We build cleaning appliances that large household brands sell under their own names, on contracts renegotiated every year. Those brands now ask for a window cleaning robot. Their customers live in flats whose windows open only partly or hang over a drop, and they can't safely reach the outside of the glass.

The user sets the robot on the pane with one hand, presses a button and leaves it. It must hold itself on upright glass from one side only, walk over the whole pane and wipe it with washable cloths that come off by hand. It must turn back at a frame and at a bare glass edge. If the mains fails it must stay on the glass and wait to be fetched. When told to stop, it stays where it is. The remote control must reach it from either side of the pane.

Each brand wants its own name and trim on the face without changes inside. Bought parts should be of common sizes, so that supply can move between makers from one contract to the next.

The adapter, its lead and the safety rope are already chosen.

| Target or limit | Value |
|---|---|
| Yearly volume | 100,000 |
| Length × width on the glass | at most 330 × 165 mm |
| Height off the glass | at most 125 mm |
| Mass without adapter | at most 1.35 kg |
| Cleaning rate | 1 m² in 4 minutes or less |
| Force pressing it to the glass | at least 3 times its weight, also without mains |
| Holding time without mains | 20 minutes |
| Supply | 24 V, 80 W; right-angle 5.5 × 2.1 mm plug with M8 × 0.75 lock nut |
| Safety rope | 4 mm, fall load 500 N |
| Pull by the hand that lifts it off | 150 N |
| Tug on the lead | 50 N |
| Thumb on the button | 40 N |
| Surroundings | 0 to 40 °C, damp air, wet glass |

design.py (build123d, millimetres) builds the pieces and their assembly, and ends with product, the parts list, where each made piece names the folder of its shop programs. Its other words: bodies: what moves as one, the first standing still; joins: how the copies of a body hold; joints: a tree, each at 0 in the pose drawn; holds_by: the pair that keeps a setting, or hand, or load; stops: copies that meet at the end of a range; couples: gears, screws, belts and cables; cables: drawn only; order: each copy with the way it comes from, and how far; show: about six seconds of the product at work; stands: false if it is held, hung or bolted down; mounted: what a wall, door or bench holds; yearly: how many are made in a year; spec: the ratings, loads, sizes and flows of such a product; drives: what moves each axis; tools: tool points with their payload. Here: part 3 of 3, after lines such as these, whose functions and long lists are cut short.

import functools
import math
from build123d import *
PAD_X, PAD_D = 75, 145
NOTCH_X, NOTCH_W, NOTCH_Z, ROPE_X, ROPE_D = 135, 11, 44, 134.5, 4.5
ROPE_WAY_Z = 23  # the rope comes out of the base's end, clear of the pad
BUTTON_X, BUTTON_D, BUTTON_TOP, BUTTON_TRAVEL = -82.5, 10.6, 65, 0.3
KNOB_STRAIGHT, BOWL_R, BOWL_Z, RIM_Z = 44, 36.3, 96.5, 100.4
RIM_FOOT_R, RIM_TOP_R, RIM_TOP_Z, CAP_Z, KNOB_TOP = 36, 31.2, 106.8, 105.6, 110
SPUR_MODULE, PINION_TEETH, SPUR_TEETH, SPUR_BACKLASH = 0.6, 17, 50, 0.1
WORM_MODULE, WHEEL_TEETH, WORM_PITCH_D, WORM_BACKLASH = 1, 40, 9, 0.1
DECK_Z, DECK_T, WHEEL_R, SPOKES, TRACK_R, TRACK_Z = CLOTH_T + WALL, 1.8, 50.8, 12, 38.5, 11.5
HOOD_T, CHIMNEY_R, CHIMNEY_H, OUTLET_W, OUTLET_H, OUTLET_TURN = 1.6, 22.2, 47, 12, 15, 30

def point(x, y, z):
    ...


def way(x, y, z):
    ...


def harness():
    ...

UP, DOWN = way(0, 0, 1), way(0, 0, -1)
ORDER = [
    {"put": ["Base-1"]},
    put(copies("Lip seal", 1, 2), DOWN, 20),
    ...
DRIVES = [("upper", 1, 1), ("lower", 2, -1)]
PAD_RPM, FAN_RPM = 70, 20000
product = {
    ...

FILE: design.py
    "couples": [couple for end, k, _ in DRIVES for couple in (
        {"follows": f"{end} worm", "drive": f"{end} pad", "ratio": WHEEL_TEETH, "between": [f"Worm shaft-{k}", f"Worm wheel-{k}"]},
        {"follows": f"{end} rotor", "drive": f"{end} worm", "ratio": -SPUR_TEETH / PINION_TEETH, "between": [f"Pinion-{k}", f"Spur gear-{k}"]})],
    # A pad gets 18 mN m x 117.6 x 0.96 x 0.58 (lead 6.3 degrees, greased); wiping takes 0.9 N m and the seal 0.05. Its bridge limits the peak.
    # The fan moves 2.5 l/s through the cloths and 0.9 l/s round its collar: 18 W, and 3 W of disc friction. Its converter limits the peak.
    "drives": [*[{"joint": f"{end} pad", "by": [f"Drive motor-{k}", f"Drive rotor-{k}"], "rated": 1.15, "peak": 1.9, "speed": 6 * PAD_RPM} for end, k, _ in DRIVES],
               {"joint": "fan", "by": ["Fan motor-1", "Fan rotor-1"], "rated": 0.0105, "peak": 0.017, "speed": 6 * FAN_RPM}],
    "tools": [{"on": "Cloth-1", "at": point(PAD_X, 0, 0), "payload_kg": 0}],
    # Rails:  24 V, 3.3 A from the adapter: lead, plug, 5 A jack, two wires and contacts a pole (6 A), 4 A fuse, and a transistor on the power board.
    #         The most that it is asked is 1.89 A (pads) + 1.36 A (fan) + 0.03 A (logic); about 2.4 A while it walks.
    #         14.8 V, 1.3 A from the battery: 3 A fuse and a transistor. It feeds only the fan and the logic, so the pads stop when the mains fails.
    #         The button turns both transistors on, and they latch by themselves: a reset of the controller leaves the fan running.
    #         12 V, 2.5 A for the fan from a converter on the power board, which the adapter feeds through a transistor and the battery through a diode.
    #         16.8 V, 0.24 A from a charger chip that watches the pack's thermistor, and rests while the robot is on, but holds its end-of-charge signal.  3.3 V, 0.1 A from a converter on the main board.
    #         Each drive motor, 0.9 A: its own bridge and shunt, motor wires, and two wires and contacts a pole in the link.
    #         A third shunt, which both bridges share, limits one alone to 1.43 A and both together to 1.89 A.
    # Inputs: button, supply volts, fan current and end of charge by the link; rear receiver by three wires; pressure sensor by the tube;
    #         gyroscope with accelerometer, and front receiver, on the main board.  The button itself shuts both bridges; only after a long press does the controller release the latch.
    "cables": harness(),
    "order": ORDER,
    "show": [
        {"move": {"button": -BUTTON_TRAVEL}, "seconds": 0.3},
        {"light": True, "move": {"button": 0, "fan": 720}, "seconds": 0.6},
        # Whichever way the body swings, the free pad spins in the sense whose reaction carries the weight
        *[{"move": {"lower pad": swing, "upper pad": -450 * k, "fan": 720 + 2160 * k}, "seconds": 1.3} for k, swing in enumerate((25, -25, 25, 0), 1)],
    ],
    "stands": False,
    "mounted": ["Cloth-2"],  # nothing is bolted: the vacuum holds both cloths on the pane
    "spec": {"size": [KNOB_TOP, 2 * PAD_X + PAD_D, PAD_D], "grams": 1095, "volts": 24, "watts": 80, "run_hours": 0.33, "celsius": [0, 40], "rpm": FAN_RPM,
             # A fall into the rope, a pull at the knob, a tug on the lead, a thumb on the button
             "loads": [{"on": "Base-1", "newtons": 500, "way": way(1, 0, 0), "at": point(ROPE_X + ROPE_D / 2, 0, ROPE_WAY_Z + 2)}, {"on": "Knob bowl-1", "newtons": 150, "way": UP},
                       {"on": "Supply plug-1", "newtons": 50, "way": way(-1, 0, 0)}, {"on": "Button-1", "newtons": 40, "way": DOWN}],
             "flows": [{"of": "air", "bar": 0.028, "in": point(PAD_X - 33, 9, DECK_Z + 2), "out": point(CHIMNEY_R + 5, 0, RIM_Z - 8), "bore": 3}]},
}
